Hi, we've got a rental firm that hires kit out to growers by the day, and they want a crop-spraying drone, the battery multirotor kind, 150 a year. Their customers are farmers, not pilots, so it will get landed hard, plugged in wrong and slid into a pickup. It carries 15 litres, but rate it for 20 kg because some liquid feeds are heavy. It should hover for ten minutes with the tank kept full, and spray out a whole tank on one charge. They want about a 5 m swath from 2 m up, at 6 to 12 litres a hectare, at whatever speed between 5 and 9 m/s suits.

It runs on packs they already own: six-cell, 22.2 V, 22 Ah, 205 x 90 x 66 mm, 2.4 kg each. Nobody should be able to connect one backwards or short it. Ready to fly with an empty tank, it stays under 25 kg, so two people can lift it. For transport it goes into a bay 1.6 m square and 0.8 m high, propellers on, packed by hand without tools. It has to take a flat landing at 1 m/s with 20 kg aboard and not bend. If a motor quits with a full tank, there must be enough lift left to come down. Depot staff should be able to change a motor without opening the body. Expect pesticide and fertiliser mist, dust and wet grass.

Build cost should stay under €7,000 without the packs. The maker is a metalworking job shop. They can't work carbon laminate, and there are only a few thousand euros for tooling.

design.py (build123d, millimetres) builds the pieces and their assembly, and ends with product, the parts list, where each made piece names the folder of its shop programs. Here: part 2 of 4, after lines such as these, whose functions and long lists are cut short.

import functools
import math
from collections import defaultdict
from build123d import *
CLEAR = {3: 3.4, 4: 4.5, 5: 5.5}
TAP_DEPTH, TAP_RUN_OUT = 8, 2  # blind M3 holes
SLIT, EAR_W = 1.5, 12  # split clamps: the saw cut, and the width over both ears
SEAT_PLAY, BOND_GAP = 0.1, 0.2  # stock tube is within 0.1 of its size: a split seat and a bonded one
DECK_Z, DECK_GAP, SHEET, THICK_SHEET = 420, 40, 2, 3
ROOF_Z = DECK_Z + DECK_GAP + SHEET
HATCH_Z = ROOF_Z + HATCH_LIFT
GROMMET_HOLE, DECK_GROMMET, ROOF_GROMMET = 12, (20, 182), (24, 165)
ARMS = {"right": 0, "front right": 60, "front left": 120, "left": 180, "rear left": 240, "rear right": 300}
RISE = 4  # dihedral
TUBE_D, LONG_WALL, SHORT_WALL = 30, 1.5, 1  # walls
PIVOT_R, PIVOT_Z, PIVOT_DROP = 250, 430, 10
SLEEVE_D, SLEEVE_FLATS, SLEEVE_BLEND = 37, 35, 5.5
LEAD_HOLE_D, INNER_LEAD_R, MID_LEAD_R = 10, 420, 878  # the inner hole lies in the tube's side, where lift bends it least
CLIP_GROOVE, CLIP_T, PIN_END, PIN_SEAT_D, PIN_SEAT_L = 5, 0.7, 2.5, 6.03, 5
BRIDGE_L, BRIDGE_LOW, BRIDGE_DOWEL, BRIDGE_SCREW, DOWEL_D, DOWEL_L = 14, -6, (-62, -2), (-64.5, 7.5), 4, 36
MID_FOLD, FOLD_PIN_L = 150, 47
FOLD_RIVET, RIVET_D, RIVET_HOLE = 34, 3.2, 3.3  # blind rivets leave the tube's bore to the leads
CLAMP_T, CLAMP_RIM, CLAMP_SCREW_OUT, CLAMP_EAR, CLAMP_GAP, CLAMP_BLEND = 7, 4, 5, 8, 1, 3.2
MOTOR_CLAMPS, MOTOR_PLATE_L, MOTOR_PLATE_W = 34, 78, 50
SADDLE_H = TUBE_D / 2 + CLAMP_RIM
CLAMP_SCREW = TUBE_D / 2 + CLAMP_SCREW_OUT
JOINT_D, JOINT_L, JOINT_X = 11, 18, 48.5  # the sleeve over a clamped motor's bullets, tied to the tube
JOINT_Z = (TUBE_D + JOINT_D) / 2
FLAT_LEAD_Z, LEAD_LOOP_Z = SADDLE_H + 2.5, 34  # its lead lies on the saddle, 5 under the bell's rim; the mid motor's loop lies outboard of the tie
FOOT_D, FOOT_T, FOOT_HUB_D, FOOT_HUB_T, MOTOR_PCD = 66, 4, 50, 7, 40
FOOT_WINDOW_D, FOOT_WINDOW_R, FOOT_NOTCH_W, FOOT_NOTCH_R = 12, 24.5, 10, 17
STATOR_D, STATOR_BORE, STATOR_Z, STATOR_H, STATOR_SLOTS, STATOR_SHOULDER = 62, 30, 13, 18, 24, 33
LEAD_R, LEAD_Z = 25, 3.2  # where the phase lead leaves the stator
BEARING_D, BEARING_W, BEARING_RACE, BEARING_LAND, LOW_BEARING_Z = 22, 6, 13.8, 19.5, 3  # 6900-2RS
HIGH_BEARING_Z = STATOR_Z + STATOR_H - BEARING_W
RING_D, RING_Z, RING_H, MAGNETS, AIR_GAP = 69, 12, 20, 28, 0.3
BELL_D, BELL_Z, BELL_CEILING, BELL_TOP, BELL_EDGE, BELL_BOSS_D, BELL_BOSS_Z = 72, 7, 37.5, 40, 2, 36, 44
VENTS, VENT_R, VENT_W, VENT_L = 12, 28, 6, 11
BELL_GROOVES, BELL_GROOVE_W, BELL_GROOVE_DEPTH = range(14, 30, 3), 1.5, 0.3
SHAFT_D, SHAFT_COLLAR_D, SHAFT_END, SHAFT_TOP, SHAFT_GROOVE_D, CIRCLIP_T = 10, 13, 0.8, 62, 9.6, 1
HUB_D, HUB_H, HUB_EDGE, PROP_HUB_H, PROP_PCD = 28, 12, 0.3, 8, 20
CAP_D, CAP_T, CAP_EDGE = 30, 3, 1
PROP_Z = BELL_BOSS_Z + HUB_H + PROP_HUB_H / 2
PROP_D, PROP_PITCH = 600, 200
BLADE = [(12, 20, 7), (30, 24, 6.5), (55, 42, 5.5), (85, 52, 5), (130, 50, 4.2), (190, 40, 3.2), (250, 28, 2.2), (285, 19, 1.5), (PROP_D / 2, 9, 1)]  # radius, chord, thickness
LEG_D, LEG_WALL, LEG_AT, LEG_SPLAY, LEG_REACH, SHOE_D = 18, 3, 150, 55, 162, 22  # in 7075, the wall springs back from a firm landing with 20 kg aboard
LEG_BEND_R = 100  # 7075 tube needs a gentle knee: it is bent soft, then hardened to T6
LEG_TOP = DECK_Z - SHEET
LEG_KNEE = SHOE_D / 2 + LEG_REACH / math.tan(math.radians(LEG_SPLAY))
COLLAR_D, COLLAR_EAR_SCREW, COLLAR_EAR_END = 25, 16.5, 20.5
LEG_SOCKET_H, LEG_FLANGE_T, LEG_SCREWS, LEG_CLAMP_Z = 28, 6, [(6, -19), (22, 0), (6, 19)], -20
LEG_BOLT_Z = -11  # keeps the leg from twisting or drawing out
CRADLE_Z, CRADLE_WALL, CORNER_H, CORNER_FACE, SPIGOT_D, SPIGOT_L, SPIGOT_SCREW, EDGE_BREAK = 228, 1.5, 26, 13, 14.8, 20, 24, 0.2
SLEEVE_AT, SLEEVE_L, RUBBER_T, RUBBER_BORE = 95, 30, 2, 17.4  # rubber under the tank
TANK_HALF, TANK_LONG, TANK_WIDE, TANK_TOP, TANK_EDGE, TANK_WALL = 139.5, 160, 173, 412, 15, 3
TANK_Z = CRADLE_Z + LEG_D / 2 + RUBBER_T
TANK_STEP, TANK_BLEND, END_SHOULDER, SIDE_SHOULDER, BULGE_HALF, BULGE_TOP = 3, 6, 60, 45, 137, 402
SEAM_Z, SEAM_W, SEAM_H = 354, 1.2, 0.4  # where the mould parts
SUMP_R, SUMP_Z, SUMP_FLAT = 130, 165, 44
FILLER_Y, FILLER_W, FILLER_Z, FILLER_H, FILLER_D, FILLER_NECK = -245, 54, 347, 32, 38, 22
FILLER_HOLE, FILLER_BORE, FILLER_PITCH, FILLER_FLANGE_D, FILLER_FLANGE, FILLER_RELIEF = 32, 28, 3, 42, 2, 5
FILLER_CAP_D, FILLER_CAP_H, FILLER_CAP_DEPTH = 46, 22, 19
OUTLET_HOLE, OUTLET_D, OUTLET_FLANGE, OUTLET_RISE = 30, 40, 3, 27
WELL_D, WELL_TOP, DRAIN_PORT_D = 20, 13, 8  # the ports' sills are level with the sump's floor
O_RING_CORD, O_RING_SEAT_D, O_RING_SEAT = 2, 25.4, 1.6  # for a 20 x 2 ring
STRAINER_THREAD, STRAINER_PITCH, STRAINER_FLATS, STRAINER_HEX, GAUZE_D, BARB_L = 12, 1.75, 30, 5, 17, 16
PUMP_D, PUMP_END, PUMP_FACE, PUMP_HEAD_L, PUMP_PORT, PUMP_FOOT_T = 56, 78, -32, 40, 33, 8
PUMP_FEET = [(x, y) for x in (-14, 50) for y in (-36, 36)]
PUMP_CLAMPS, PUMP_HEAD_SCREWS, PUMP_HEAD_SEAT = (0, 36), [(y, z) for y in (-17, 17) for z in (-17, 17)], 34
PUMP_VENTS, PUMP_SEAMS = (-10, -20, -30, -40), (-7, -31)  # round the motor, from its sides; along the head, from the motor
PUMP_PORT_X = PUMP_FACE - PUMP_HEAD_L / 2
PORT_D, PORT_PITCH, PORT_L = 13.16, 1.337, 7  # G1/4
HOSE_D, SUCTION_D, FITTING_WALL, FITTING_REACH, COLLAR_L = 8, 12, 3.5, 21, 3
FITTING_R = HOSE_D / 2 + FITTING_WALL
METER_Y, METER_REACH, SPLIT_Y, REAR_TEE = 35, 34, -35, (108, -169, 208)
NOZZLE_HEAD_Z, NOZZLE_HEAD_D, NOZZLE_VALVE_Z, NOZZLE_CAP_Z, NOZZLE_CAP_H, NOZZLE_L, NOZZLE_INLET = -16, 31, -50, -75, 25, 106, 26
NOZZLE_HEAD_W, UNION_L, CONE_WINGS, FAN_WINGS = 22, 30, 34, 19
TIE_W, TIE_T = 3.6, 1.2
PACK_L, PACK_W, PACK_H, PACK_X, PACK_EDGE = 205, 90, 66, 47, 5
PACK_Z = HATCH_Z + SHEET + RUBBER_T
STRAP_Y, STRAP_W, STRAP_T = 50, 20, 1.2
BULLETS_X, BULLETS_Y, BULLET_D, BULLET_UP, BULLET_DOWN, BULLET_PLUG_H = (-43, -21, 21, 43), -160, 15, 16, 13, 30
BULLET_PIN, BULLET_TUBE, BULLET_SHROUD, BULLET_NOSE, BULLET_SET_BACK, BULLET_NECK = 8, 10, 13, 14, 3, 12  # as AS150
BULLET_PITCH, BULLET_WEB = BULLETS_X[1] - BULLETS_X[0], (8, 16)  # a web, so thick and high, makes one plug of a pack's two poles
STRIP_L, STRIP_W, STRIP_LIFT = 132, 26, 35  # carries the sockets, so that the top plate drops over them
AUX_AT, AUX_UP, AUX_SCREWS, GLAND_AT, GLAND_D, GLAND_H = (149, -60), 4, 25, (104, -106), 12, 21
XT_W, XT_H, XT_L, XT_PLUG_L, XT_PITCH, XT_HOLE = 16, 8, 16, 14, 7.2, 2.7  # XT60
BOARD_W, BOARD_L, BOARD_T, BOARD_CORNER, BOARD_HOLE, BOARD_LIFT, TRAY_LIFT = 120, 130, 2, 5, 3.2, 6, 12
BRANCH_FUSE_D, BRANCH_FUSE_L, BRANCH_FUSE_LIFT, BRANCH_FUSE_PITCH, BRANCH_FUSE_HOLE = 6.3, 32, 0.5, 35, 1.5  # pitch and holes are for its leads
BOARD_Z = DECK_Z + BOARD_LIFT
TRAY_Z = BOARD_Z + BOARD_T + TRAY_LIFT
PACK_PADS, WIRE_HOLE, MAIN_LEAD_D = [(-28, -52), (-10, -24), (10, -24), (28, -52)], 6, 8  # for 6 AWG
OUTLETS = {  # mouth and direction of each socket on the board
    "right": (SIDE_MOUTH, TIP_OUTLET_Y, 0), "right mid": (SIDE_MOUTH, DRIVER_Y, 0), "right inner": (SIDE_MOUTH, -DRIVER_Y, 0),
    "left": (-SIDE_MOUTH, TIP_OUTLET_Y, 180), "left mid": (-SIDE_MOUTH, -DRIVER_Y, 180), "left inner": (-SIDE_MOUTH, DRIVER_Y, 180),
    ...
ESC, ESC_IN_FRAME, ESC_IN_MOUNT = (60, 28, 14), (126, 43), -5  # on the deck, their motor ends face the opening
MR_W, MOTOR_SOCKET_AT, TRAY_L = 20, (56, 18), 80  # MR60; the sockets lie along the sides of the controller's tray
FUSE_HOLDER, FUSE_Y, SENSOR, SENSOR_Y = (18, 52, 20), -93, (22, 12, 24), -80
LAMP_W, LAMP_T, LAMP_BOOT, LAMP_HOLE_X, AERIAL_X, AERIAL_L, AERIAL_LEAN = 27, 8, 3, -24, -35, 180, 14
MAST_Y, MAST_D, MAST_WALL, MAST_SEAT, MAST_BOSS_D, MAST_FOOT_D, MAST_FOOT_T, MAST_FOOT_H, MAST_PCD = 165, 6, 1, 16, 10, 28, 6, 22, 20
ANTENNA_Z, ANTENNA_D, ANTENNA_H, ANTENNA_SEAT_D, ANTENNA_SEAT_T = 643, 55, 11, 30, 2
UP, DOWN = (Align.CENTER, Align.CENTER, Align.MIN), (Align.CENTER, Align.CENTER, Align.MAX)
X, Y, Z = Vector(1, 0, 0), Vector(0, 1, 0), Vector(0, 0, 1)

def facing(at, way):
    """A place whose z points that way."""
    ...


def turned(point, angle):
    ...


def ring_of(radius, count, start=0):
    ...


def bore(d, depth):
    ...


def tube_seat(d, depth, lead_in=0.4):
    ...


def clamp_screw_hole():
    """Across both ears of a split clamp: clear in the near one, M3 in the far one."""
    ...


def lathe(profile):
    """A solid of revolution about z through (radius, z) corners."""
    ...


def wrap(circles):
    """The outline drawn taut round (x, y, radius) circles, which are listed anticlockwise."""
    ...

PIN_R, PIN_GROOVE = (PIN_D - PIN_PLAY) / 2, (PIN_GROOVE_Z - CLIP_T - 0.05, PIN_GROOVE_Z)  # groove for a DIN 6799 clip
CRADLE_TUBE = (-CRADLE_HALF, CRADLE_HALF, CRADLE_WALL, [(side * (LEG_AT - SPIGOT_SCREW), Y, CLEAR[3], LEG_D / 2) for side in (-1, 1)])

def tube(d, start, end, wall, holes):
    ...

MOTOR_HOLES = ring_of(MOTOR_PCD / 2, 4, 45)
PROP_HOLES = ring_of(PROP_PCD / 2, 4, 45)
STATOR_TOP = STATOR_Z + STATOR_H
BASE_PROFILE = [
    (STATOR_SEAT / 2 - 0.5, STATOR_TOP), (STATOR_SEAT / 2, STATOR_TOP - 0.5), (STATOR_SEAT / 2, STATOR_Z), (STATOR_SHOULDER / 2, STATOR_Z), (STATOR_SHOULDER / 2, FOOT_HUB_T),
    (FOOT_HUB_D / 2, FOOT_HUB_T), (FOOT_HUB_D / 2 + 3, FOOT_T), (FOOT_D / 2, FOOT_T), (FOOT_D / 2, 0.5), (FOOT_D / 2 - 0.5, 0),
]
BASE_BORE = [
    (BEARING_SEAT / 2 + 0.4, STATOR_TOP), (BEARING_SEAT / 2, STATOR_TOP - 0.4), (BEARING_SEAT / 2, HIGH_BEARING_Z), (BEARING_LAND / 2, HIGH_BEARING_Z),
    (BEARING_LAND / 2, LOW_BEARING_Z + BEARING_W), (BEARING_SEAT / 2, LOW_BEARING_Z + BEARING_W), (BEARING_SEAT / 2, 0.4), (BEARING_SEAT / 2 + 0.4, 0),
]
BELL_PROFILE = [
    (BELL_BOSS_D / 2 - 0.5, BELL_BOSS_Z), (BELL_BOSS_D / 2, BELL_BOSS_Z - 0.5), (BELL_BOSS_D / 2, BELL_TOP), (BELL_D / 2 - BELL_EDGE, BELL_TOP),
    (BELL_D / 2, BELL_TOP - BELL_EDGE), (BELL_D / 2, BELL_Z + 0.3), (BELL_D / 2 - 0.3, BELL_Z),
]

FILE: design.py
BELL_BORE = [
    (RING_D / 2 + 0.3, BELL_Z), (RING_D / 2, BELL_Z + 0.3), (RING_D / 2, RING_Z + RING_H), (RING_D / 2 - 1.5, RING_Z + RING_H), (RING_D / 2 - 1.5, BELL_CEILING),
    (SHAFT_D / 2 + 0.3, BELL_CEILING), (SHAFT_D / 2, BELL_CEILING + 0.3), (SHAFT_D / 2, BELL_BOSS_Z),
]


def make_motor_base():
    with BuildPart() as base:
        add(lathe(BASE_PROFILE + BASE_BORE[::-1]))
        with BuildSketch():
            with Locations(*ring_of(FOOT_WINDOW_R, 4)[1:]):
                Circle(FOOT_WINDOW_D / 2)
            with Locations((FOOT_NOTCH_R, 0)):
                RectangleRounded(FOOT_D, FOOT_NOTCH_W, 3.5, align=(Align.MIN, Align.CENTER))
            with Locations(*MOTOR_HOLES):
                Circle(2)
        extrude(amount=FOOT_HUB_T, mode=Mode.SUBTRACT)
    return base.part


def make_motor_bell():
    with BuildPart() as bell:
        add(lathe(BELL_PROFILE + BELL_BORE))
        with BuildSketch(Plane.XZ):
            with Locations(*[(BELL_D / 2, z) for z in BELL_GROOVES]):
                Rectangle(2 * BELL_GROOVE_DEPTH, BELL_GROOVE_W, align=(Align.CENTER, Align.MIN))
        revolve(axis=Axis.Z, mode=Mode.SUBTRACT)
        with BuildSketch(Plane.XY.offset(BELL_CEILING)):
            with PolarLocations(VENT_R, VENTS):
                SlotOverall(VENT_L, VENT_W, rotation=90)
            with Locations(*PROP_HOLES):
                Circle(1.5)
        extrude(amount=BELL_BOSS_Z - BELL_CEILING, mode=Mode.SUBTRACT)
    return bell.part


SHAFT_JOURNAL_D, SHAFT_WAIST_D, SHAFT_PRESS_D, SHAFT_PILOT_D = SHAFT_D + 0.004, SHAFT_D - 0.1, SHAFT_D + 0.04, SHAFT_D - 0.04  # the journals are k5
SHAFT_GROOVE_Z, SHAFT_WAIST = LOW_BEARING_Z - CIRCLIP_T - 0.1, (LOW_BEARING_Z + BEARING_W, HIGH_BEARING_Z)


def make_motor_shaft():
    journal, waist, press, pilot, collar, groove = (d / 2 for d in (SHAFT_JOURNAL_D, SHAFT_WAIST_D, SHAFT_PRESS_D, SHAFT_PILOT_D, SHAFT_COLLAR_D, SHAFT_GROOVE_D))
    low, high = SHAFT_WAIST
    return lathe([(0, SHAFT_END), (journal - 0.3, SHAFT_END), (journal, SHAFT_END + 0.3), (journal, SHAFT_GROOVE_Z), (groove, SHAFT_GROOVE_Z), (groove, LOW_BEARING_Z), (journal, LOW_BEARING_Z),
                  (journal, low), (waist, low), (waist, high), (journal, high), (journal, STATOR_TOP),
                  (collar, STATOR_TOP), (collar, BELL_CEILING), (press, BELL_CEILING), (press, BELL_BOSS_Z), (pilot, BELL_BOSS_Z), (pilot, SHAFT_TOP - 0.5), (pilot - 0.5, SHAFT_TOP), (0, SHAFT_TOP)])


def make_propeller_hub():
    with BuildPart() as hub:
        Cylinder(HUB_D / 2, HUB_H, align=UP)
        Hole(SHAFT_D / 2)
        chamfer(hub.edges().filter_by(GeomType.CIRCLE), HUB_EDGE)
        with Locations(*[(x, y, HUB_H) for x, y in PROP_HOLES]):
            bore(CLEAR[3], HUB_H)
    return hub.part


def make_propeller_cap():
    with BuildPart() as cap:
        Cylinder(CAP_D / 2, CAP_T, align=UP)
        chamfer(cap.edges().sort_by(Axis.Z)[-1], CAP_EDGE)
        with Locations(*[(x, y, CAP_T) for x, y in PROP_HOLES]):
            bore(CLEAR[3], CAP_T)
    return cap.part


# ---------------------------------------------------------------- legs, cradle and tank

LEG_TURN = LEG_BEND_R * math.tan(math.radians(LEG_SPLAY / 2))
LEG_UPRIGHT = LEG_TOP - LEG_KNEE - LEG_TURN
LEG_SLANT = LEG_REACH / math.sin(math.radians(LEG_SPLAY)) - LEG_TURN


def make_leg():
    with BuildPart() as leg:
        with BuildLine(Plane.XZ):
            FilletPolyline((0, LEG_TOP), (0, LEG_KNEE), (LEG_REACH, SHOE_D / 2), radius=LEG_BEND_R)
        with BuildSketch(Plane.XY.offset(LEG_TOP)):
            Circle(LEG_D / 2)
            Circle(LEG_D / 2 - LEG_WALL, mode=Mode.SUBTRACT)
        sweep()
        with Locations(facing((0, LEG_D / 2, LEG_TOP + LEG_BOLT_Z), Y)):
            bore(CLEAR[3], LEG_D)
    return leg.part


def collar_section(body):
    """A body round a leg, with clamp ears toward -x."""
    with BuildSketch() as section:
        add(body)
        Rectangle(COLLAR_EAR_END, EAR_W, align=(Align.MAX, Align.CENTER))
        fillet([v for v in section.vertices() if abs(abs(v.Y) - EAR_W / 2) < 0.01 and -COLLAR_D / 2 < v.X < 0], CLAMP_BLEND)
        fillet(section.vertices().group_by(Axis.X)[0], 1)
    return section.sketch


def split_collar(top, height, screw_z):
    with Locations((0, 0, top)):
        tube_seat(LEG_D + SEAT_PLAY, height, 0.3)
        Box(COLLAR_EAR_END, SLIT, height, align=(Align.MAX, Align.CENTER, Align.MAX), mode=Mode.SUBTRACT)
    with Locations(facing((0, 0, top - height), -Z)):
        tube_seat(LEG_D + SEAT_PLAY, 1, 0.3)
    with Locations(facing((-COLLAR_EAR_SCREW, EAR_W / 2, screw_z), Y)):
        clamp_screw_hole()


def make_leg_socket():
    with BuildSketch() as round_body:
        Circle(COLLAR_D / 2)
    flange = wrap([(0, 0, COLLAR_D / 2), *[(x, y, 4.5) for x, y in LEG_SCREWS]])
    with BuildPart() as socket:
        extrude(collar_section(round_body.sketch), LEG_SOCKET_H, dir=-Z)
        extrude(flange, LEG_FLANGE_T, dir=-Z)
        with Locations(*LEG_SCREWS):
            bore(3, LEG_FLANGE_T)
        split_collar(0, LEG_SOCKET_H, LEG_CLAMP_Z)
        with Locations(facing((0, COLLAR_D / 2, LEG_BOLT_Z), Y)):
            bore(3, COLLAR_D)
            bore(CLEAR[3], COLLAR_D / 2)
    return socket.part


def make_cradle_corner():
    """Clamps a leg; its two spigots go into the cradle tubes."""
    face, side = CORNER_FACE - EDGE_BREAK, LEG_D / 2 - EDGE_BREAK
    body = wrap([(0, 0, COLLAR_D / 2), *[(x, y, EDGE_BREAK) for x, y in ((face, -side), (face, side), (side, face), (-side, face))]])
    with BuildPart() as corner:
        extrude(collar_section(body), CORNER_H / 2, both=True)
        split_collar(CORNER_H / 2, CORNER_H, 0)
        for along, out in ((X, -Y), (Y, -X)):
            with Locations(facing(along * CORNER_FACE, along)):
                Cylinder(SPIGOT_D / 2, SPIGOT_L, align=UP)
            chamfer(corner.faces().sort_by(Axis((0, 0, 0), along))[-1].edges(), 0.5)
            with Locations(facing(along * SPIGOT_SCREW + out * SPIGOT_D / 2, out)):
                bore(3, SPIGOT_D)
    return corner.part


def make_cradle_tube():
    return tube(LEG_D, *CRADLE_TUBE)


PUMP_CLAMP_SCREW = LEG_D / 2 + CLAMP_SCREW_OUT


def make_pump_plate():
    (x0, y0), (x1, y1) = PUMP_FEET[0], PUMP_FEET[-1]
    with BuildPart() as plate:
        with BuildSketch():
            with Locations(((x0 + x1) / 2, 0)):
                RectangleRounded(x1 - x0 + 14, y1 - y0 + 14, 7)
            with Locations(*PUMP_FEET):
                Circle(CLEAR[4] / 2, mode=Mode.SUBTRACT)
            with Locations(*[(x, y) for x in PUMP_CLAMPS for y in (-PUMP_CLAMP_SCREW, PUMP_CLAMP_SCREW)]):
                Circle(CLEAR[3] / 2, mode=Mode.SUBTRACT)
        extrude(amount=THICK_SHEET)
    return plate.part


FILLER_TOP = FILLER_Z + FILLER_H


@functools.cache
def tank_lobes(inset):
    """Two crossed, round-shouldered boxes that leave the corners to the legs, a domed sump and the filler's arm."""
    lobes = []
    for plane, half, reach, floor, top, shoulder in (Plane.XZ, TANK_HALF, TANK_LONG, TANK_Z + TANK_STEP, TANK_TOP, END_SHOULDER), (Plane.YZ, BULGE_HALF, TANK_WIDE, TANK_Z, BULGE_TOP, SIDE_SHOULDER):
        with BuildPart() as box:
            with BuildSketch(plane) as end:
                with Locations((0, floor + inset)):
                    Rectangle(2 * (half - inset), top - floor - 2 * inset, align=(Align.CENTER, Align.MIN))
                fillet(end.vertices().group_by(Axis.Y)[-1], shoulder - inset)
                fillet(end.vertices().group_by(Axis.Y)[0], TANK_EDGE + 1 - inset)
            extrude(amount=reach - inset, both=True)
            fillet(box.faces().filter_by(plane).edges(), TANK_EDGE - inset)
        lobes.append(box.part)
    with BuildPart() as sump:
        with Locations((0, 0, SUMP_Z + math.sqrt(SUMP_R**2 - (SUMP_FLAT / 2) ** 2))):
            Sphere(SUMP_R - inset)
        with Locations((0, 0, SUMP_Z + inset)):
            Cylinder(2 * SUMP_R, TANK_Z - SUMP_Z + TANK_EDGE, align=UP, mode=Mode.INTERSECT)
    with BuildPart() as filler:
        with BuildSketch(Plane.XY.offset(FILLER_Z + inset)):
            with Locations((0, (FILLER_Y - TANK_HALF + FILLER_W) / 2)):
                SlotCenterToCenter(-FILLER_Y - TANK_HALF + FILLER_W, FILLER_W - 2 * inset, rotation=90)
        extrude(amount=FILLER_H - 2 * inset)
        fillet(filler.faces().filter_by(Plane.XY).edges(), TANK_BLEND - inset)
    return *lobes, sump.part, filler.part


@functools.cache
def tank_body(inset):
    """The closed tank, or with an inset its room."""
    first, *others = tank_lobes(inset)
    with BuildPart() as tank:
        add(first)
        for lobe, blend in zip(others, (TANK_BLEND, 1, TANK_BLEND)):
            add(lobe)
            fillet(tank.edges(Select.NEW), blend + inset)
    return tank.part


def make_tank():
    parting = Pos(0, 0, -SEAM_Z) * section(tank_body(0), Plane.XY.offset(SEAM_Z))
    with BuildPart() as tank:
        add(tank_body(0))
        with BuildSketch(Plane.XY.offset(SEAM_Z - SEAM_W / 2)):
            add(parting)
            offset(amount=SEAM_H)
        extrude(amount=SEAM_W)
        add(tank_body(TANK_WALL), mode=Mode.SUBTRACT)
        with Locations((0, FILLER_Y, FILLER_TOP)):
            bore(FILLER_HOLE, 2 * TANK_WALL)
        with Locations(facing((0, 0, SUMP_Z), -Z)):
            bore(OUTLET_HOLE, 2 * TANK_WALL)
    return tank.part


NECK_ROOT = FILLER_D / 2 - 2  # the thread's root, and its relief
NECK_PROFILE = [(NECK_ROOT, FILLER_NECK), (FILLER_D / 2, FILLER_NECK - 2), (FILLER_D / 2, FILLER_FLANGE + FILLER_RELIEF), (NECK_ROOT, FILLER_FLANGE + FILLER_RELIEF), (NECK_ROOT, FILLER_FLANGE), (FILLER_FLANGE_D / 2, FILLER_FLANGE)]
NECK_PLUG = [(FILLER_HOLE / 2 - 0.05, -TANK_WALL), (FILLER_HOLE / 2 - 0.05, 0), (FILLER_FLANGE_D / 2, 0)]


def make_filler_neck():
    """Spin-welded into the filler's arm; threaded for a 38 mm cap."""
    return lathe([(FILLER_BORE / 2, FILLER_NECK), *NECK_PROFILE, *NECK_PLUG[::-1], (FILLER_BORE / 2, -TANK_WALL)])


OUTLET_PROFILE = [(OUTLET_HOLE / 2 - 0.55, OUTLET_RISE), (OUTLET_HOLE / 2 - 0.05, OUTLET_RISE - 0.5), (OUTLET_HOLE / 2 - 0.05, 0), (OUTLET_D / 2, 0), (OUTLET_D / 2, -OUTLET_FLANGE)]


DRAIN_PORT_Z = TANK_WALL + DRAIN_PORT_D / 2


def make_tank_outlet():
    """Spin-welded into the sump. Four ports lead from the floor into a well round the strainer, which screws in from below on an O-ring; without it the tank runs dry."""
    with BuildPart() as outlet:
        add(lathe([(0, OUTLET_RISE), *OUTLET_PROFILE, (0, -OUTLET_FLANGE)]))
        with Locations(facing((0, 0, -OUTLET_FLANGE), -Z)):
            bore(STRAINER_THREAD, OUTLET_FLANGE + OUTLET_RISE)
            bore(WELL_D, OUTLET_FLANGE + WELL_TOP)
            bore(O_RING_SEAT_D, O_RING_SEAT)
        with Locations(*[facing(way * OUTLET_HOLE / 2 + Z * DRAIN_PORT_Z, way) for way in (X, Y)]):
            bore(DRAIN_PORT_D, OUTLET_HOLE)
    return outlet.part


# ---------------------------------------------------------------- bought parts

SCREW_HEADS = {"ISO4762": {3: (5.5, 3, 2.5), 4: (7, 4, 3)}, "ISO7380": {3: (5.7, 1.65, 2), 5: (9.5, 2.75, 3)}}  # across, high, key
NUTS = {3: (5.5, 2.4, 4), 4: (7, 3.2, 5)}  # across flats, hexagon, with the insert


def make_screw(standard, d, length):
    across, high, key = SCREW_HEADS[standard][d]
    crown = [(across / 2, 0.9 * high), (0.45 * across, high)] if standard == "ISO4762" else [(across / 2, 0.15 * high), (0.42 * across, 0.55 * high), (0.25 * across, high)]
    with BuildPart() as screw:
        add(lathe([(0, -length), (0.38 * d, -length), (d / 2, 0.12 * d - length), (d / 2, 0), (across / 2, 0), *crown, (0, high)]))
        with BuildSketch(Plane.XY.offset(high)):
            RegularPolygon(key / 2, 6, major_radius=False)
        extrude(amount=-0.55 * high, mode=Mode.SUBTRACT)
    return screw.part


def hexagon(flats, height, hole):
    with BuildPart() as nut:
        with BuildSketch():
            RegularPolygon(flats / 2, 6, major_radius=False)
            Circle(hole / 2, mode=Mode.SUBTRACT)
        extrude(amount=height)
    return nut.part


def bush(d, hole, length):
    return lathe([(hole / 2, 0), (d / 2, 0), (d / 2, length), (hole / 2, length)])


def make_lock_nut(d):
    flats, hex_h, height = NUTS[d]
    with BuildPart() as nut:
        add(hexagon(flats, hex_h, d))
        add(lathe([(d / 2, hex_h), (0.47 * flats, hex_h), (0.4 * flats, height), (d / 2, height)]))
    return nut.part


def make_e_clip():
    with BuildPart() as clip:
        with BuildSketch():
            Circle(5.5)
            Circle(CLIP_GROOVE / 2, mode=Mode.SUBTRACT)
            Rectangle(6, 0.82 * CLIP_GROOVE, align=(Align.MIN, Align.CENTER), mode=Mode.SUBTRACT)
        extrude(amount=CLIP_T)
    return clip.part


def make_circlip():
    with BuildPart() as clip:
        with BuildSketch():
            with Locations((0, 0.4)):
                Circle(SHAFT_GROOVE_D / 2 + 1.4)
            with Locations((0, -SHAFT_GROOVE_D / 2 - 1)):
                RectangleRounded(8, 3.6, 1)
            Circle(SHAFT_GROOVE_D / 2, mode=Mode.SUBTRACT)
            Rectangle(2.4, SHAFT_D, align=(Align.CENTER, Align.MAX), mode=Mode.SUBTRACT)
        extrude(amount=CIRCLIP_T)
    return clip.part


def make_dowel():
    r = DOWEL_D / 2
    return lathe([(0, 0), (r - 0.4, 0), (r, 0.4), (r, DOWEL_L - 0.4), (r - 0.4, DOWEL_L), (0, DOWEL_L)])


def make_blind_rivet():
    """As set through sleeve and tube, with the stub of its mandrel."""
    r, back = RIVET_D / 2, TUBE_D / 2 - LONG_WALL - SLEEVE_FLATS / 2
    return lathe([(0, 0.4), (1, 0.4), (1, 1.3), (2.2, 1.05), (3.35, 0.45), (3.35, 0), (r, 0), (r, back - 0.1), (2.3, back - 1.3), (1.7, back - RIVET_D), (1.2, back - 4.5), (0, back - 4.5)])


def make_bearing_outer():
    r, race = BEARING_D / 2, BEARING_RACE / 2 + 0.05
    return lathe([(race, 0.3), (r - 1.6, 0.3), (r - 1.6, 0), (r, 0), (r, BEARING_W), (r - 1.6, BEARING_W), (r - 1.6, BEARING_W - 0.3), (race, BEARING_W - 0.3)])


def make_bearing_inner():
    return bush(BEARING_RACE, SHAFT_D, BEARING_W)


def make_stator():
    r = STATOR_D / 2
    with BuildPart() as stator:
        with BuildSketch(Plane.XY.offset(STATOR_Z)):
            Circle(r)
            Circle(STATOR_BORE / 2, mode=Mode.SUBTRACT)
            with PolarLocations(r, STATOR_SLOTS, 180 / STATOR_SLOTS):
                Rectangle(3, 1.6, mode=Mode.SUBTRACT)
        extrude(amount=STATOR_H)
        with BuildSketch(Plane.XY.offset(STATOR_Z - 3.5)):  # a coil on each tooth
            with PolarLocations(r - 6.5, STATOR_SLOTS):
                Rectangle(9, 4.8)
        extrude(amount=STATOR_H + 7)
        with Locations((LEAD_R - 2.5, 0, 0.5)):  # where the three phases leave
            Box(5, 7, STATOR_Z - 4, align=UP)
    return stator.part


def make_magnet_ring():
    inside = STATOR_D / 2 + AIR_GAP
    with BuildPart() as ring:
        with BuildSketch(Plane.XY.offset(RING_Z)):
            Circle(RING_D / 2 - 0.025)
            Circle(inside, mode=Mode.SUBTRACT)
            with PolarLocations(inside, MAGNETS):
                Rectangle(4, 1.2, mode=Mode.SUBTRACT)
        extrude(amount=RING_H)
    return ring.part


def blade_section(radius, chord, thick):
    """An aerofoil across the blade at the pitch of its radius; it flattens into the hub."""
    pitch = min(math.degrees(math.atan(PROP_PITCH / (2 * math.pi * radius))), (radius - BLADE[0][0]) * 0.6)
    back = [(0.42, 0), (0.34, 0.38), (0.1, 0.55), (-0.25, 0.36), (-0.58, 0)]
    belly = [(-0.58, 0), (-0.25, -0.26), (0.1, -0.42), (0.34, -0.32), (0.42, 0)]
    return Wire([Edge.make_spline([Vector(radius, *turned((u * chord, v * thick), pitch)) for u, v in side]) for side in (back, belly)])


@functools.cache
def make_propeller_ccw():
    blade = Solid.make_loft([blade_section(*row) for row in BLADE])
    with BuildPart() as propeller:
        Cylinder(HUB_D / 2 + 3, PROP_HUB_H)
        with PolarLocations(0, 2):
            add(blade)
        Hole(SHAFT_D / 2)
        with Locations(*PROP_HOLES):
            Hole(CLEAR[3] / 2)
    return propeller.part


def make_propeller_cw():
    return mirror(make_propeller_ccw(), Plane.XZ)


def make_fold_pin():
    """Ball lock pin; its balls, which the button lets in, are left out"""
    r, tip = PIN_R, -FOLD_PIN_L
    return lathe([(0, tip), (r - 0.8, tip), (r, tip + 0.8), (r, 0), (4.5, 0), (4.5, 3), (7, 4.5), (7, 6.5), (2.5, 6.5), (2.5, 9), (0, 9)])


def make_shoe():
    with BuildPart() as shoe:
        Sphere(SHOE_D / 2)
        Cylinder(SHOE_D / 2, 20, align=UP)
        Cylinder(RUBBER_BORE / 2, 20, align=UP, mode=Mode.SUBTRACT)
    return shoe.part


def make_grommet():
    with BuildPart() as grommet:
        with Locations((0, 0, 1), (0, 0, -SHEET - 1)):
            Cylinder(GROMMET_HOLE / 2 + 2, 2)
        fillet(grommet.edges().filter_by(GeomType.CIRCLE), 0.8)
        Cylinder(GROMMET_HOLE / 2, SHEET, align=DOWN)
        Hole(4)
    return grommet.part


def make_arm_grommet():
    """As it lies round the tube's wall; z runs out from the tube's axis."""
    r, top = LEAD_HOLE_D / 2 + 2, TUBE_D / 2
    with BuildPart() as grommet:
        add(lathe([(3.5, top + 1.5), (r - 0.8, top + 1.5), (r, top + 0.7), (r, top - 4), (r - 0.8, top - 4.8), (3.5, top - 4.8)]))
        add(tube(TUBE_D, -LEAD_HOLE_D, LEAD_HOLE_D, LONG_WALL, [(0, Z, LEAD_HOLE_D, top)]), mode=Mode.SUBTRACT)
    return grommet.part


def make_filler_cap():
    with BuildPart() as cap:
        Cylinder(FILLER_CAP_D / 2 - 1, FILLER_CAP_H, align=UP)
        fillet(cap.edges().sort_by(Axis.Z)[-1], 2)
        with PolarLocations(FILLER_CAP_D / 2 - 1.5, 16):
            Cylinder(1.5, FILLER_CAP_DEPTH, align=UP)
        Cylinder(FILLER_D / 2, FILLER_CAP_DEPTH, align=UP, mode=Mode.SUBTRACT)
        Hole(0.75)  # vent
    return cap.part


STRAINER_STEM = (OUTLET_FLANGE + WELL_TOP - 1, OUTLET_FLANGE + OUTLET_RISE)

def make_strainer():
    r, drum, pilot, tip, (root, top) = STRAINER_THREAD / 2, GAUZE_D / 2, WELL_D / 2 - 0.1, -STRAINER_HEX - BARB_L, STRAINER_STEM
    barb = [(3, tip), (3.7, tip), (4.5, tip + 5), (4, tip + 5), (4.5, tip + 10), (4, tip + 10), (4, -STRAINER_HEX), (pilot, -STRAINER_HEX)]
    outside = [(pilot, OUTLET_FLANGE), (drum, OUTLET_FLANGE), (drum, root), (r, root), (r, top), (0, top)]
    inside = [(0, root - 2), (drum - 2, root - 2), (drum - 2, OUTLET_FLANGE), (3, 0)]
    with BuildPart() as strainer:
        add(lathe(barb + outside + inside))
        with Locations((0, 0, -STRAINER_HEX)):
            add(hexagon(STRAINER_FLATS, STRAINER_HEX, WELL_D / 2))
        with Locations((0, 0, OUTLET_FLANGE + 1)):
            with PolarLocations(drum, 4):
                Box(drum, DRAIN_PORT_D, root - OUTLET_FLANGE - 3, align=UP, mode=Mode.SUBTRACT)
    return strainer.part


def make_o_ring():
    with BuildPart() as ring:
        Torus((WELL_D + O_RING_CORD) / 2, O_RING_CORD / 2)
    return ring.part


def make_hose_clip():
    with BuildPart() as clip:
        Cylinder(SUCTION_D / 2 + 0.6, 6)
        with Locations((0, SUCTION_D / 2 + 1.5, 0)):
            Box(5, 3, 6)  # the pinched ear
        Hole(SUCTION_D / 2)
    return clip.part


def make_pump_motor():
    with BuildPart() as motor:
        with Locations(facing((PUMP_FACE, 0, 0), X)):
            Cylinder(PUMP_D / 2, PUMP_END - PUMP_FACE, align=UP)
        chamfer(motor.faces().sort_by(Axis.X)[-1].edges(), 5)
        with Locations(*[(x, 0, PUMP_D / 2 - 2) for x, _ in PUMP_FEET[::2]]):
            Box(14, 2 * PUMP_FEET[-1][1], 4, align=UP)
        with Locations(*[(x, y, PUMP_D / 2 - 2) for x, y in PUMP_FEET]):
            Cylinder(7, PUMP_FOOT_T + 2, align=UP)
            Hole(CLEAR[4] / 2)
        with Locations(facing((PUMP_FACE, 0, 0), -X)):
            bore(8.1, PUMP_END - PUMP_FACE - 3)
            bore(36.6, PUMP_END - PUMP_FACE - 12)
        with Locations(*[facing((PUMP_FACE, y, z), -X) for y, z in PUMP_HEAD_SCREWS]):
            bore(3, TAP_DEPTH)
        with Locations(*[Rot(side * (90 - angle), 0, 0) * Pos(PUMP_FACE + 12, 0, PUMP_D / 2) for side in (-1, 1) for angle in PUMP_VENTS]):
            Box(6, 2, 3, mode=Mode.SUBTRACT)
    return motor.part


def make_pump_rotor():
    """Armature, shaft and the eccentric that works the diaphragm."""
    with BuildPart() as rotor:
        with Locations(facing((PUMP_FACE - 8, 0, 0), X)):
            Cylinder(4, PUMP_END - PUMP_FACE + 4.9, align=UP)
        with Locations(facing((PUMP_FACE + 20, 0, 0), X)):
            Cylinder(18, 60, align=UP)
        with Locations(facing((PUMP_FACE + 0.1, 0, 1.5), X)):
            Cylinder(9, 8, align=UP)
    return rotor.part


def make_pump_head():
    with BuildPart() as head:
        with BuildSketch(Plane.YZ.offset(PUMP_FACE)):
            RectangleRounded(PUMP_D - 2, PUMP_D - 2, 12)
        extrude(amount=-PUMP_HEAD_L)
        with Locations(*[facing((PUMP_FACE - PUMP_HEAD_L, y, z), -X) for y, z in PUMP_HEAD_SCREWS]):
            bore(CLEAR[3], PUMP_HEAD_L)
            bore(6.5, PUMP_HEAD_L - PUMP_HEAD_SEAT)
        with BuildSketch(*[Plane.YZ.offset(PUMP_FACE + x) for x in PUMP_SEAMS]):
            Rectangle(PUMP_D, PUMP_D)
            RectangleRounded(PUMP_D - 3, PUMP_D - 3, 11.5, mode=Mode.SUBTRACT)
        extrude(amount=-0.6, mode=Mode.SUBTRACT)
        with Locations(facing((PUMP_PORT_X, PUMP_PORT, 0), Y)):
            Cylinder(10, 2 * PUMP_PORT, align=DOWN)
            bore(7, 2 * PUMP_PORT)
        with Locations(*[facing((PUMP_PORT_X, side * PUMP_PORT, 0), Y * side) for side in (-1, 1)]):
            bore(PORT_D, PORT_L + 3)
        with Locations(facing((PUMP_FACE, 0, 0), X)):
            bore(8.1, 8.1)
        with Locations(facing((PUMP_FACE - PUMP_HEAD_L, 0, 0), -X)):  # the pressure switch under its cover, and its setting screw
            Box(26, 26, 16, align=UP)
            add(lathe([(0, 16), (1.5, 16), (1.5, 19), (3, 19), (3, 21), (0, 21)]))
    return head.part


def branches(hose, ways, reach, at=(0, 0, 0)):
    """The arms of a push-in fitting, each with its socket."""
    with Locations(*[facing(at, way) for way in ways]):
        Cylinder(hose / 2 + FITTING_WALL, reach, align=UP)
    with Locations(*[facing(Vector(at) + way * reach, way) for way in ways]):
        bore(hose + 0.2, reach - hose / 2 - 2)
        bore(hose - 2, reach + hose / 2 - 1.5)


def elbow_height(hose):
    return hose / 2 + FITTING_WALL + 8


def make_elbow(hose):
    height = elbow_height(hose)
    with BuildPart() as elbow:
        Cylinder(PORT_D / 2, PORT_L, align=DOWN)
        add(hexagon(hose + 9, 5.5, 1))
        Cylinder(hose / 2 + FITTING_WALL + 0.5, height + hose / 2 + FITTING_WALL + 1, align=UP)
        fillet(elbow.edges().sort_by(Axis.Z)[-1], 3)
        branches(hose, [X], FITTING_REACH, (0, 0, height))
        with Locations((0, 0, height)):
            bore(hose - 2.5, height + PORT_L)
    return elbow.part


def make_tee():
    with BuildPart() as tee:
        with Locations(facing((0, 0, 0), Z)):
            Cylinder(FITTING_R - 0.5, FITTING_REACH, align=UP)
        branches(HOSE_D, [X, -X], FITTING_REACH)
        with Locations((0, 0, FITTING_REACH)):
            bore(HOSE_D + 0.2, FITTING_REACH - HOSE_D)
            bore(HOSE_D - 2.5, FITTING_REACH)
    return tee.part


def make_union():
    with BuildPart() as union:
        branches(HOSE_D, [X, -X], UNION_L / 2)
    return union.part


def make_collar(hose):
    return bush(hose + 5, hose + 0.2, COLLAR_L)


def make_flow_meter():
    with BuildPart() as meter:
        with Locations(facing((0, 0, -10), Y)):
            Cylinder(17, 18)
        fillet(meter.edges().filter_by(GeomType.CIRCLE), 2)
        branches(HOSE_D, [X, -X], METER_REACH)
    return meter.part


def make_nozzle_body(through):
    """A hose head, a stem and a diaphragm valve at its side that stops drips. through: it passes the liquid on to the next nozzle."""
    with BuildPart() as body:
        with Locations(facing((0, 0, NOZZLE_HEAD_Z), Y)):
            Cylinder(NOZZLE_HEAD_D / 2, NOZZLE_HEAD_W)
        fillet(body.edges().filter_by(GeomType.CIRCLE), 5)
        for way in (Y, -Y):  # the heads of the swivel's bolt
            with Locations(facing(Z * NOZZLE_HEAD_Z + way * NOZZLE_HEAD_W / 2, way)):
                add(hexagon(8, 2, 4))
        Cylinder(8, -NOZZLE_CAP_Z, align=DOWN)
        with Locations(facing((0, 0, NOZZLE_VALVE_Z), X)):
            add(lathe([(0, 0), (7.5, 0), (11, 12), (16, 17), (16, 31), (11, 38), (0, 38)]))
        with Locations(facing((-NOZZLE_INLET, 0, NOZZLE_HEAD_Z), -X)):
            Cylinder(6.5, NOZZLE_INLET, align=DOWN)
            bore(HOSE_D + 0.2, 12)
        if through:
            with Locations(facing((NOZZLE_INLET + 4, 0, NOZZLE_HEAD_Z), X)):
                Cylinder(HOSE_D / 2 + 0.1, NOZZLE_INLET, align=DOWN)
                bore(5, NOZZLE_INLET + 4)
        with Locations(facing((-NOZZLE_INLET, 0, NOZZLE_HEAD_Z), -X)):
            bore(5, NOZZLE_INLET + 3)
        with Locations((0, 0, NOZZLE_HEAD_Z)):
            bore(4.5, NOZZLE_L)
        bore(5, 10)
    return body.part


def make_nozzle_button():
    with BuildPart() as button:
        with Locations(facing((38, 0, NOZZLE_VALVE_Z), X)):
            Cylinder(9, 3, align=UP)
        fillet(button.faces().sort_by(Axis.X)[-1].edges(), 2)
    return button.part


def make_nozzle_cap(wing_foot, wing_plane):
    """Bayonet cap; its wings are 36 across at the top and wing_foot below."""
    with BuildPart() as cap:
        with BuildSketch(wing_plane):
            with Locations((0, NOZZLE_CAP_Z)):
                Polygon((-18, 0), (-18, -7), (-wing_foot / 2, 1 - NOZZLE_CAP_H), (wing_foot / 2, 1 - NOZZLE_CAP_H), (18, -7), (18, 0), align=None)
        extrude(amount=2.5, both=True)
        with Locations((0, 0, NOZZLE_CAP_Z)):
            add(lathe([(0, 0), (0, -NOZZLE_CAP_H), (9 + wing_foot / 8, -NOZZLE_CAP_H), (14, -10), (14, 0)]))
            bore(4.5, NOZZLE_CAP_H)
    return cap.part


def make_nozzle_tip():
    top = NOZZLE_CAP_Z - NOZZLE_CAP_H
    return lathe([(0.5, -NOZZLE_L), (4, -NOZZLE_L), (7, top), (2.25, top), (0.5, 1 - NOZZLE_L)])


def make_tie(circles):
    """A cable tie drawn tight round (x, y, radius) circles, with its head on the last."""
    with BuildPart() as tie:
        extrude(wrap([(x, y, r + TIE_T) for x, y, r in circles]), TIE_W / 2, both=True)
        x, y, r = circles[-1]
        with Locations((x, y - r - 2.5)):
            Box(6, 4.6, 6)
        extrude(wrap(circles), TIE_W, both=True, mode=Mode.SUBTRACT)
    return tie.part


def make_pack():
    with BuildPart() as pack:
        Box(PACK_W, PACK_L, PACK_H, align=UP)
        fillet(pack.edges(), PACK_EDGE)
    return pack.part


def make_balance_plug():
    with BuildPart() as plug:
        Box(20, 6, 20, align=(Align.CENTER, Align.MAX, Align.CENTER))  # seven-pin JST XH
        with Locations((0, -3, -10)):
            with GridLocations(2.5, 1, 7, 1):
                Box(1.2, 2, 8, mode=Mode.SUBTRACT)
    return plug.part


def make_strap():
    with BuildPart() as strap:
        for grow, mode in ((STRAP_T, Mode.ADD), (0, Mode.SUBTRACT)):
            with BuildSketch(Plane.XZ) as loop:
                with Locations((0, HATCH_Z - PACK_Z - grow)):
                    Rectangle(PACK_W + 2 * grow, PACK_H + PACK_Z - HATCH_Z + 2 * grow, align=(Align.CENTER, Align.MIN))
                fillet(loop.vertices().group_by(Axis.Y)[-1], PACK_EDGE + grow)
                fillet(loop.vertices().group_by(Axis.Y)[0], 0.5 + grow)
            extrude(amount=STRAP_W / 2, both=True, mode=mode)
        with BuildSketch(Plane.YZ.offset(PACK_W / 2 + STRAP_T)):  # buckle
            with Locations((0, 14)):
                RectangleRounded(STRAP_W + 6, 12, 2)
                Rectangle(STRAP_W, 6, mode=Mode.SUBTRACT)
        extrude(amount=3)
    return strap.part


BULLET_SHOULDER = DECK_Z + STRIP_LIFT + SHEET - ROOF_Z


def make_bullet_socket(male):
    """From the roof. Plus is a pin and minus a tube, each set back in a ribbed shroud."""
    r, pin, floor, top = BULLET_D / 2, BULLET_PIN / 2, BULLET_UP - BULLET_NOSE - 1, BULLET_UP - BULLET_SET_BACK
    ribs = [corner for z in range(2, 11, 2) for corner in ((r, z), (r - 0.4, z + 0.5), (r, z + 1))]
    contact = [(pin, floor), (pin, top - 1), (pin - 1, top), (0, top)] if male else [(BULLET_TUBE / 2, floor), (BULLET_TUBE / 2, top), (pin, top), (pin, floor), (0, floor)]
    return lathe([(0, -BULLET_DOWN), (BULLET_NECK / 2, -BULLET_DOWN), (BULLET_NECK / 2, BULLET_SHOULDER), (r, BULLET_SHOULDER), *ribs, (r, BULLET_UP), (BULLET_SHROUD / 2, BULLET_UP), (BULLET_SHROUD / 2, floor), *contact])


def make_bullet_plug(male):
    """From the socket's rim. The live contact lies deep in an insulating nose: plus is a tube, minus a pin. In the wrong socket it stops before metal meets.
    The minus pole carries the web that holds the plus pole at the pitch of one pair of sockets."""
    r, nose, mouth, tip = BULLET_D / 2, BULLET_SHROUD / 2 - 0.1, -BULLET_NOSE, BULLET_SET_BACK - BULLET_NOSE
    pin, way = BULLET_PIN / 2 + (0.02 if male else -0.02), (BULLET_TUBE if male else BULLET_PIN) / 2 + 0.2
    contact = [(0, tip), (pin - 1, tip), (pin, tip + 1), (pin, -2), (way, -2)] if male else [(0, -2), (pin, -2), (pin, tip), (way, tip)]
    with BuildPart() as pole:
        add(lathe([*contact, (way, mouth), (nose - 0.4, mouth), (nose, mouth + 0.4), (nose, 0), (r, 0), (r, BULLET_PLUG_H - 10), (4.5, BULLET_PLUG_H), (0, BULLET_PLUG_H)]))
        if male:
            with BuildSketch(Plane.XY.offset(2)):
                Rectangle(BULLET_PITCH, BULLET_WEB[0], align=(Align.MAX, Align.CENTER))
                with Locations((-BULLET_PITCH, 0)):
                    Circle(r, mode=Mode.SUBTRACT)
            extrude(amount=BULLET_WEB[1])
    return pole.part


def make_gland():
    with BuildPart() as gland:
        add(lathe([(2, -7), (GLAND_D / 2, -7), (GLAND_D / 2, 0), (7.5, 0), (7.5, 1), (6.2, 1), (6.2, 13), (7.2, 13), (7.2, GLAND_H - 4), (4.5, GLAND_H), (2, GLAND_H)]))
        for z, height in ((1, 4), (6, 7)):
            with Locations((0, 0, z)):
                add(hexagon(15, height, GLAND_D / 2))
    return gland.part


def xt_nose(width, grip=0):
    with BuildSketch(Plane.YZ) as nose:
        Rectangle(width - 2 + grip, XT_H - 2 + grip)
        chamfer(nose.vertices().group_by(Axis.X)[-1], 2)  # keyed
    return nose.sketch


def make_xt_socket(width=XT_W):
    with BuildPart() as socket:
        Box(XT_L, width, XT_H, align=(Align.MAX, Align.CENTER, Align.CENTER))
        fillet(socket.edges().filter_by(Axis.X), 1.2)
        extrude(xt_nose(width), XT_L / 2, dir=-X, mode=Mode.SUBTRACT)
    return socket.part


def make_deck_socket():
    """Its flange lies under the roof."""
    with BuildPart() as socket:
        with BuildSketch(Plane.YZ.offset(-AUX_UP - SHEET)):
            RectangleRounded(AUX_SCREWS + 9, XT_H + 4, 3)
            with GridLocations(AUX_SCREWS, 1, 2, 1):
                Circle(1.5, mode=Mode.SUBTRACT)
            Rectangle(XT_W - 1, XT_H - 1, mode=Mode.SUBTRACT)
        extrude(amount=-4)
        add(make_xt_socket())
    return socket.part


def make_xt_plug(width=XT_W):
    with BuildPart() as plug:
        Box(XT_PLUG_L, width, XT_H, align=(Align.MIN, Align.CENTER, Align.CENTER))
        fillet(plug.edges().filter_by(Axis.X), 1.2)
        extrude(xt_nose(width, grip=0.04), XT_L / 2, dir=-X)
    return plug.part


def make_phase_joint():
    """Three bullet pairs in one sleeve, along x; the contacts are left out"""
    with BuildPart() as sleeve:
        Cylinder(JOINT_D / 2, JOINT_L, rotation=(0, 90, 0))
        chamfer(sleeve.edges().filter_by(GeomType.CIRCLE), 1.5)
    return sleeve.part


def make_speed_controller():
    with BuildPart() as esc:
        Box(*ESC, align=UP)
        fillet(esc.edges().filter_by(Axis.Z), 2)
        with Locations((0, 0, ESC[2])):
            with GridLocations(1, 4, 1, 6):
                Box(ESC[0] - 24, 2, 6, mode=Mode.SUBTRACT)  # cooling fins
    return esc.part


def make_case(length, width, height):
    with BuildPart() as case:
        Box(length, width, height, align=UP)
        fillet(case.edges().filter_by(Axis.Z), 3)
        chamfer(case.faces().sort_by(Axis.Z)[-1].edges(), 0.8)
    return case.part


def make_lamp():
    with BuildPart() as lamp:
        add(make_case(LAMP_W, LAMP_W, LAMP_T))
        with Locations((0, 0, LAMP_T - 2.5)):
            Sphere(4.5)
        with BuildSketch(Plane.XY.offset(LAMP_T - 3)):  # the seam of its cover
            Rectangle(LAMP_W + 2, LAMP_W + 2)
            RectangleRounded(LAMP_W - 0.6, LAMP_W - 0.6, 2.7, mode=Mode.SUBTRACT)
        extrude(amount=0.4, mode=Mode.SUBTRACT)
        with Locations((LAMP_W / 2, 0, LAMP_T - 2.8)):
            Box(10, 7.5, 2.6, mode=Mode.SUBTRACT)  # micro USB
        with Locations(facing((-LAMP_W / 2 + 1, 0, LAMP_T / 2), -X)):
            Cone(3, 2.4, LAMP_BOOT + 1, align=UP)
    return lamp.part


def make_branch_fuse():
    """Lies along x, clear of the board; its leads are drawn with their solder, and only down to the board's face."""
    axis_z = BRANCH_FUSE_LIFT + BRANCH_FUSE_D / 2
    with BuildPart() as fuse:
        with Locations((0, 0, axis_z)):
            Cylinder(BRANCH_FUSE_D / 2, BRANCH_FUSE_L, rotation=(0, 90, 0))
        with GridLocations(BRANCH_FUSE_PITCH, 1, 2, 1):
            Box(4, 2.5, axis_z + 0.6, align=UP)
    return fuse.part


def make_current_sensor():
    with BuildPart() as sensor:
        add(make_case(*SENSOR))
        with Locations(facing((0, SENSOR[1] / 2, SENSOR[2] / 2), Y)):
            bore(MAIN_LEAD_D + 3, SENSOR[1])
    return sensor.part


def make_antenna():
    with BuildPart() as antenna:
        Cylinder(ANTENNA_D / 2, ANTENNA_H, align=UP)
        fillet(antenna.edges().sort_by(Axis.Z)[-1], 7)
        fillet(antenna.edges().sort_by(Axis.Z)[0], 2)
    return antenna.part


def make_aerial():
    """z points out of the wall, and the whip hangs toward -y."""
    with BuildPart() as aerial:
        Cylinder(3.175, 8, align=DOWN)  # SMA thread
        Cylinder(5, 22, align=UP)
        with Locations(facing((0, 0, 16), -Y)):
            add(lathe([(0, -7), (4, -7), (5.5, -4), (5.5, 50), (3.5, AERIAL_L - 2), (2, AERIAL_L), (0, AERIAL_L)]))
    return aerial.part


# ---------------------------------------------------------------- where each copy goes, and in what order

PLACES, BODIES, JOINS, JOINTS, STOPS, SPRINGS, DRIVES, CABLES, ORDER = defaultdict(list), defaultdict(list, frame=[]), [], [], [], [], [], [], []
MOTORS, NOZZLES = {}, []
SIDE_ARMS, REAR_ARMS, FRONT_ARMS = ("right", "left"), ("rear left", "rear right"), ("front right", "front left")
TAIL_SIDE = {"right": -1, "left": 1, "rear right": -1, "rear left": 1}  # the side of an arm that its nozzles hang on
DECK_ROTORS = {"mid": 1, "inner": -1}  # the side of a side arm's centre line that their speed controllers lie on
ROTORS = {  # sense seen from above, and where the blades point
    "left tip": (1, 0), "left mid": (1, 0), "left inner": (1, 25), "right tip": (-1, 65), "right mid": (-1, -60), "right inner": (-1, -25),
    "front right": (1, 20), "front left": (-1, 95), "rear left": (-1, -44), "rear right": (1, 93),
}
# 140 KV gives 0.068 N m an ampere: 21 A without end in the propeller's wash, 34 A at most.
# A propeller takes 1.15 N m at 3,450 rpm for 37 N in hover with a full tank, 1.3 N m with 20 kg aboard, and 2.3 N m at 4,900 rpm for 73 N.
ROTOR_RATED, ROTOR_PEAK, ROTOR_RPM, ROTOR_THRUST = 1.4, 2.3, 4900, 73
FLIP, HERE = Rot(180, 0, 0), Location()
POLES, AUX_PLACE = ["Red", "Black"] * 2, Plane((*AUX_AT, ROOF_Z + AUX_UP), x_dir=Z, z_dir=Y).location
SCREWS = {  # standard, thread, length; those in metal threads are set with threadlocker, which the joins leave out
    "Frame screw": ("ISO4762", 3, 8), "Lid screw": ("ISO4762", 3, 10), "Ear screw": ("ISO4762", 3, 12), "Hatch screw": ("ISO4762", 3, 16),
    "Clamp screw": ("ISO4762", 3, 30), "Cross bolt": ("ISO4762", 3, 40), "Motor screw": ("ISO4762", 4, 10), "Pump screw": ("ISO4762", 4, 20), "Pump head screw": ("ISO4762", 3, 40),
    "Pump clamp screw": ("ISO4762", 3, 14), "Leg bolt": ("ISO7380", 3, 25), "Panel screw": ("ISO7380", 3, 6),
    "Cradle screw": ("ISO7380", 3, 12), "Propeller screw": ("ISO7380", 3, 30), "Nozzle screw": ("ISO7380", 5, 10), "Long nozzle screw": ("ISO7380", 5, 20),
}
HOSE_OUT, LEG_HOSE_OUT = (TUBE_D + HOSE_D) / 2, (LEG_D + HOSE_D) / 2  # from a tube's axis to the hose that is tied to it
LEG_HOSES = [turned((LEG_HOSE_OUT, 0), angle) for angle in (-40, -90)]
PUMP_LEAD_OUT, MAST_LEAD_OUT = LEG_D / 2 + 2.5, MAST_D / 2 + 2
UNDER_CRADLE = CRADLE_Z - LEG_D / 2 - FITTING_R


def spot(place, at=(0, 0, 0)):
    return (place * Pos(at)).position


def way_of(place, way=Z):
    return spot(place, way) - place.position


def listed(vector):
    return [round(v, 4) for v in vector]


def copy_of(piece, place, body="frame"):
    PLACES[piece].append(place)
    BODIES[body].append(f"{piece}-{len(PLACES[piece])}")
    return BODIES[body][-1]


def put(steps, copies, way, travel):
    steps.append({"put": copies, "from": listed(way), "travel": travel})
    return copies


def fit(steps, piece, place, way, travel, body="frame", **joined):
    """One copy, brought in from that way; joined: the kind of join, and the copy that it is made to."""
    name = put(steps, [copy_of(piece, place, body)], way, travel)[0]
    JOINS.extend([name, other, kind] for kind, other in joined.items())
    return name


def drop(steps, piece, places, travel, body="frame"):
    """Copies that come in together, all from the first one's +z."""
    return put(steps, [copy_of(piece, place, body) for place in places], way_of(places[0]), travel)


def screw(steps, piece, places, body="frame"):
    return drop(steps, piece, places, SCREWS[piece][2] + 2, body)


def tie(steps, piece, place, body, *round_these):
    name = copy_of(piece, place, body)
    steps.append({"put": [name], "in_place": "tied"})
    JOINS.extend([name, other, "tie"] for other in round_these)


def group(steps, name, own_steps, way, travel):
    steps.append({"group": name, "steps": own_steps})
    put(steps, ["@" + name], way, travel)


def joint(name, kind, on, moves, place, axis, **words):
    JOINTS.append({"name": name, "type": kind, "on": on, "moves": moves, "at": listed(place.position), "axis": listed(way_of(place, axis)), **words})


def cable(d, finish, *runs, ease=1.2):
    """runs: (body, place, corners). Each corner is rounded to three diameters, or to ease times that where there is room."""
    bodies, points = zip(*[(body, spot(place, corner)) for body, place, corners in runs for corner in corners])
    legs = [b - a for a, b in zip(points, points[1:])]
    ways = [leg.normalized() for leg in legs]
    turns = [0, *(math.acos(min(1, a.dot(b))) for a, b in zip(ways, ways[1:])), 0]
    needs = [3 * d * math.tan(turn / 2) for turn in turns]
    through = [(bodies[0], points[0], ways[0])]
    for k in range(1, len(legs)):
        if turns[k] < 0.01:
            through.append((bodies[k], points[k], ways[k]))
            continue
        reach = needs[k] * min(ease, legs[k - 1].length / (needs[k - 1] + needs[k]), legs[k].length / (needs[k] + needs[k + 1]))
        middle = points[k] + (ways[k] - ways[k - 1]).normalized() * reach * math.tan(turns[k] / 4)
        arc = [(points[k] - ways[k - 1] * reach, ways[k - 1]), (middle, (ways[k - 1] + ways[k]).normalized()), (points[k] + ways[k] * reach, ways[k])]
        through += [(bodies[k], at, way) for at, way in (arc if turns[k] > 0.8 else arc[::2] if reach > 3 else arc[1:2])]
    through.append((bodies[-1], points[-1], ways[-1]))
    kept = [p for p, q in zip(through, through[1:]) if (q[1] - p[1]).length > 1] + through[-1:]
    CABLES.append({"d": d, "finish": finish, "through": [[body, listed(at), listed(way)] for body, at, way in kept]})


def hose(*runs, d=HOSE_D):
    cable(d, "clear", *runs, ease=40)


def in_frame(*corners):
    return ("frame", HERE, corners)


def arm_place(arm):
    """x is r along the arm's tube, z is square to it."""
    return Rot(0, 0, ARMS[arm]) * Pos(PIVOT_R, 0, PIVOT_Z) * Rot(0, -RISE, 0) * Pos(-PIVOT_R, 0, PIVOT_DROP)


def outlet_place(name):
    x, y, angle = OUTLETS[name]
    return Pos(x, y, BOARD_Z + BOARD_T + XT_H / 2) * Rot(0, 0, angle)


def motor_socket_place(arm, k):
    """k: the side of a side arm's centre line, as in DECK_ROTORS."""
    return Rot(0, 0, ARMS[arm]) * Pos(MOTOR_SOCKET_AT[0], k * MOTOR_SOCKET_AT[1], TRAY_Z + SHEET + XT_H / 2)


def fitting(steps, piece, collar, place, mouths, way, travel, body="frame"):
    """A push-in fitting with a blue collar on each of its (point, direction) mouths."""
    names = [copy_of(piece, place, body), *(copy_of(collar, place * facing(at, out), body) for at, out in mouths)]
    return put(steps, names, way, travel)[0]


def build_motor(steps, rotor, place, body, plate, plate_place):
    """A motor on its plate, as a group. Each bearing is pressed on the shaft by its inner ring, while its outer ring is free or slides in the base."""
    up, spin, own, bell_steps = way_of(place), f"{rotor} rotor", [], []
    blades = blade_place(rotor, place)
    base = fit(own, "Motor base", place, up, 10, body)
    stator = fit(own, "Stator", place, up, 35, body, glue=base)
    bell = fit(bell_steps, "Motor bell", blades, up, 10, spin)
    magnets = fit(bell_steps, "Magnet ring", blades, -up, 28, spin, glue=bell)
    shaft = fit(bell_steps, "Motor shaft", blades, -up, 58, spin, press=bell)
    group(own, f"{rotor} bell", bell_steps, up, 40)
    for steps_of, z in ((bell_steps, HIGH_BEARING_Z), (own, LOW_BEARING_Z)):
        outer, inner = put(steps_of, [copy_of("Bearing outer ring", place * Pos(0, 0, z), body), copy_of("Bearing inner ring", place * Pos(0, 0, z), spin)], -up, z + BEARING_W + 3)
        JOINS.extend(([outer, base, "glue"], [inner, shaft, "press"]))
    fit(own, "Shaft circlip", blades * Pos(0, 0, LOW_BEARING_Z - CIRCLIP_T), -up, 6, spin, snap=shaft)
    fit(own, plate, plate_place, -up, 10, body)
    screw(own, "Motor screw", [place * Pos(x, y, -THICK_SHEET) * FLIP for x, y in MOTOR_HOLES], body)
    group(steps, f"{rotor} motor", own, up, 15)
    joint(spin, "hinge", body, spin, place, Z if up.Z > 0 else -Z)
    DRIVES.append({"joint": spin, "by": [stator, magnets], "rated": ROTOR_RATED, "peak": ROTOR_PEAK, "speed": ROTOR_RPM * 6})
    MOTORS[rotor] = place


def blade_place(rotor, place):
    """A motor's place, turned so that x runs along the blades."""
    return Plane(place.position, x_dir=way_of(Rot(0, 0, ROTORS[rotor][1]), Y).cross(way_of(place)), z_dir=way_of(place)).location


def fit_propeller(rotor, place):
    blades, up, spin = blade_place(rotor, place), way_of(place), f"{rotor} rotor"
    cap_z = PROP_Z + PROP_HUB_H / 2
    fit(ORDER, "Propeller hub", blades * Pos(0, 0, BELL_BOSS_Z), up, 22, spin)
    fit(ORDER, "Anticlockwise propeller" if ROTORS[rotor][0] > 0 else "Clockwise propeller", blades * Pos(0, 0, PROP_Z) * (HERE if up.Z > 0 else FLIP), up, 15, spin)
    fit(ORDER, "Propeller cap", blades * Pos(0, 0, cap_z), up, 8, spin)
    screw(ORDER, "Propeller screw", [blades * Pos(x, y, cap_z + CAP_T) for x, y in PROP_HOLES], spin)


def cross_bolt(steps, place, body):
    """Through a sleeve's flats and the tube in it, along the place's z."""
    screw(steps, "Cross bolt", [place * Pos(0, 0, SLEEVE_FLATS / 2)], body)
    drop(steps, "Lock nut M3", [place * FLIP * Pos(0, 0, SLEEVE_FLATS / 2)], 8, body)


def fold_rivets(steps, r, arm, body, half):
    for turn in (HERE, FLIP):
        place = arm_place(arm) * Pos(r, 0, 0) * turn * Pos(0, 0, SLEEVE_FLATS / 2)
        fit(steps, "Blind rivet", place, way_of(place), 10, body, stake=half)


def clamp_pair(steps, colour, place, offsets, tube_copy, body):
    """Tube clamps along the place's x, their saddles toward its z."""
    for half, way in (("saddle", Z), ("clamp cap", -Z)):
        for x in offsets:
            fit(steps, f"{colour} {half}", place * Plane.YZ.offset(x).location, way_of(place, way), 22, body, clamp=tube_copy)


def clamp_screws(steps, place, offsets, body):
    screw(steps, "Clamp screw", [place * Pos(x, y, SADDLE_H + THICK_SHEET) for x in offsets for y in (-CLAMP_SCREW, CLAMP_SCREW)], body)


def clamped_motor(steps, rotor, colour, place, tube_copy, body):
    offsets = (-MOTOR_CLAMPS, MOTOR_CLAMPS)
    clamp_pair(steps, colour, place, offsets, tube_copy, body)
    build_motor(steps, rotor, place * Pos(0, 0, SADDLE_H + THICK_SHEET), body, "Motor plate", place * Pos(0, 0, SADDLE_H))
    clamp_screws(steps, place, offsets, body)
    sleeve = fit(steps, "Phase joint", place * Pos(JOINT_X, 0, JOINT_Z), way_of(place), 10, body)
    tie(steps, "Phase tie", place * Plane.YZ.offset(JOINT_X).location, body, tube_copy, sleeve)
    cable(5, "black rubber", (body, place, [(LEAD_R, 0, SADDLE_H + THICK_SHEET + LEAD_Z - 1), (MOTOR_CLAMPS - 2, 0, FLAT_LEAD_Z), (JOINT_X - JOINT_L / 2, 0, FLAT_LEAD_Z)]))


def fit_nozzle(steps, kind, place, body):
    names = [copy_of(f"{kind} {part}", place, body) for part in ("body", "button", "cap", "tip")]
    NOZZLES.append(place)
    return put(steps, names, way_of(place, -Z), 15)[0]
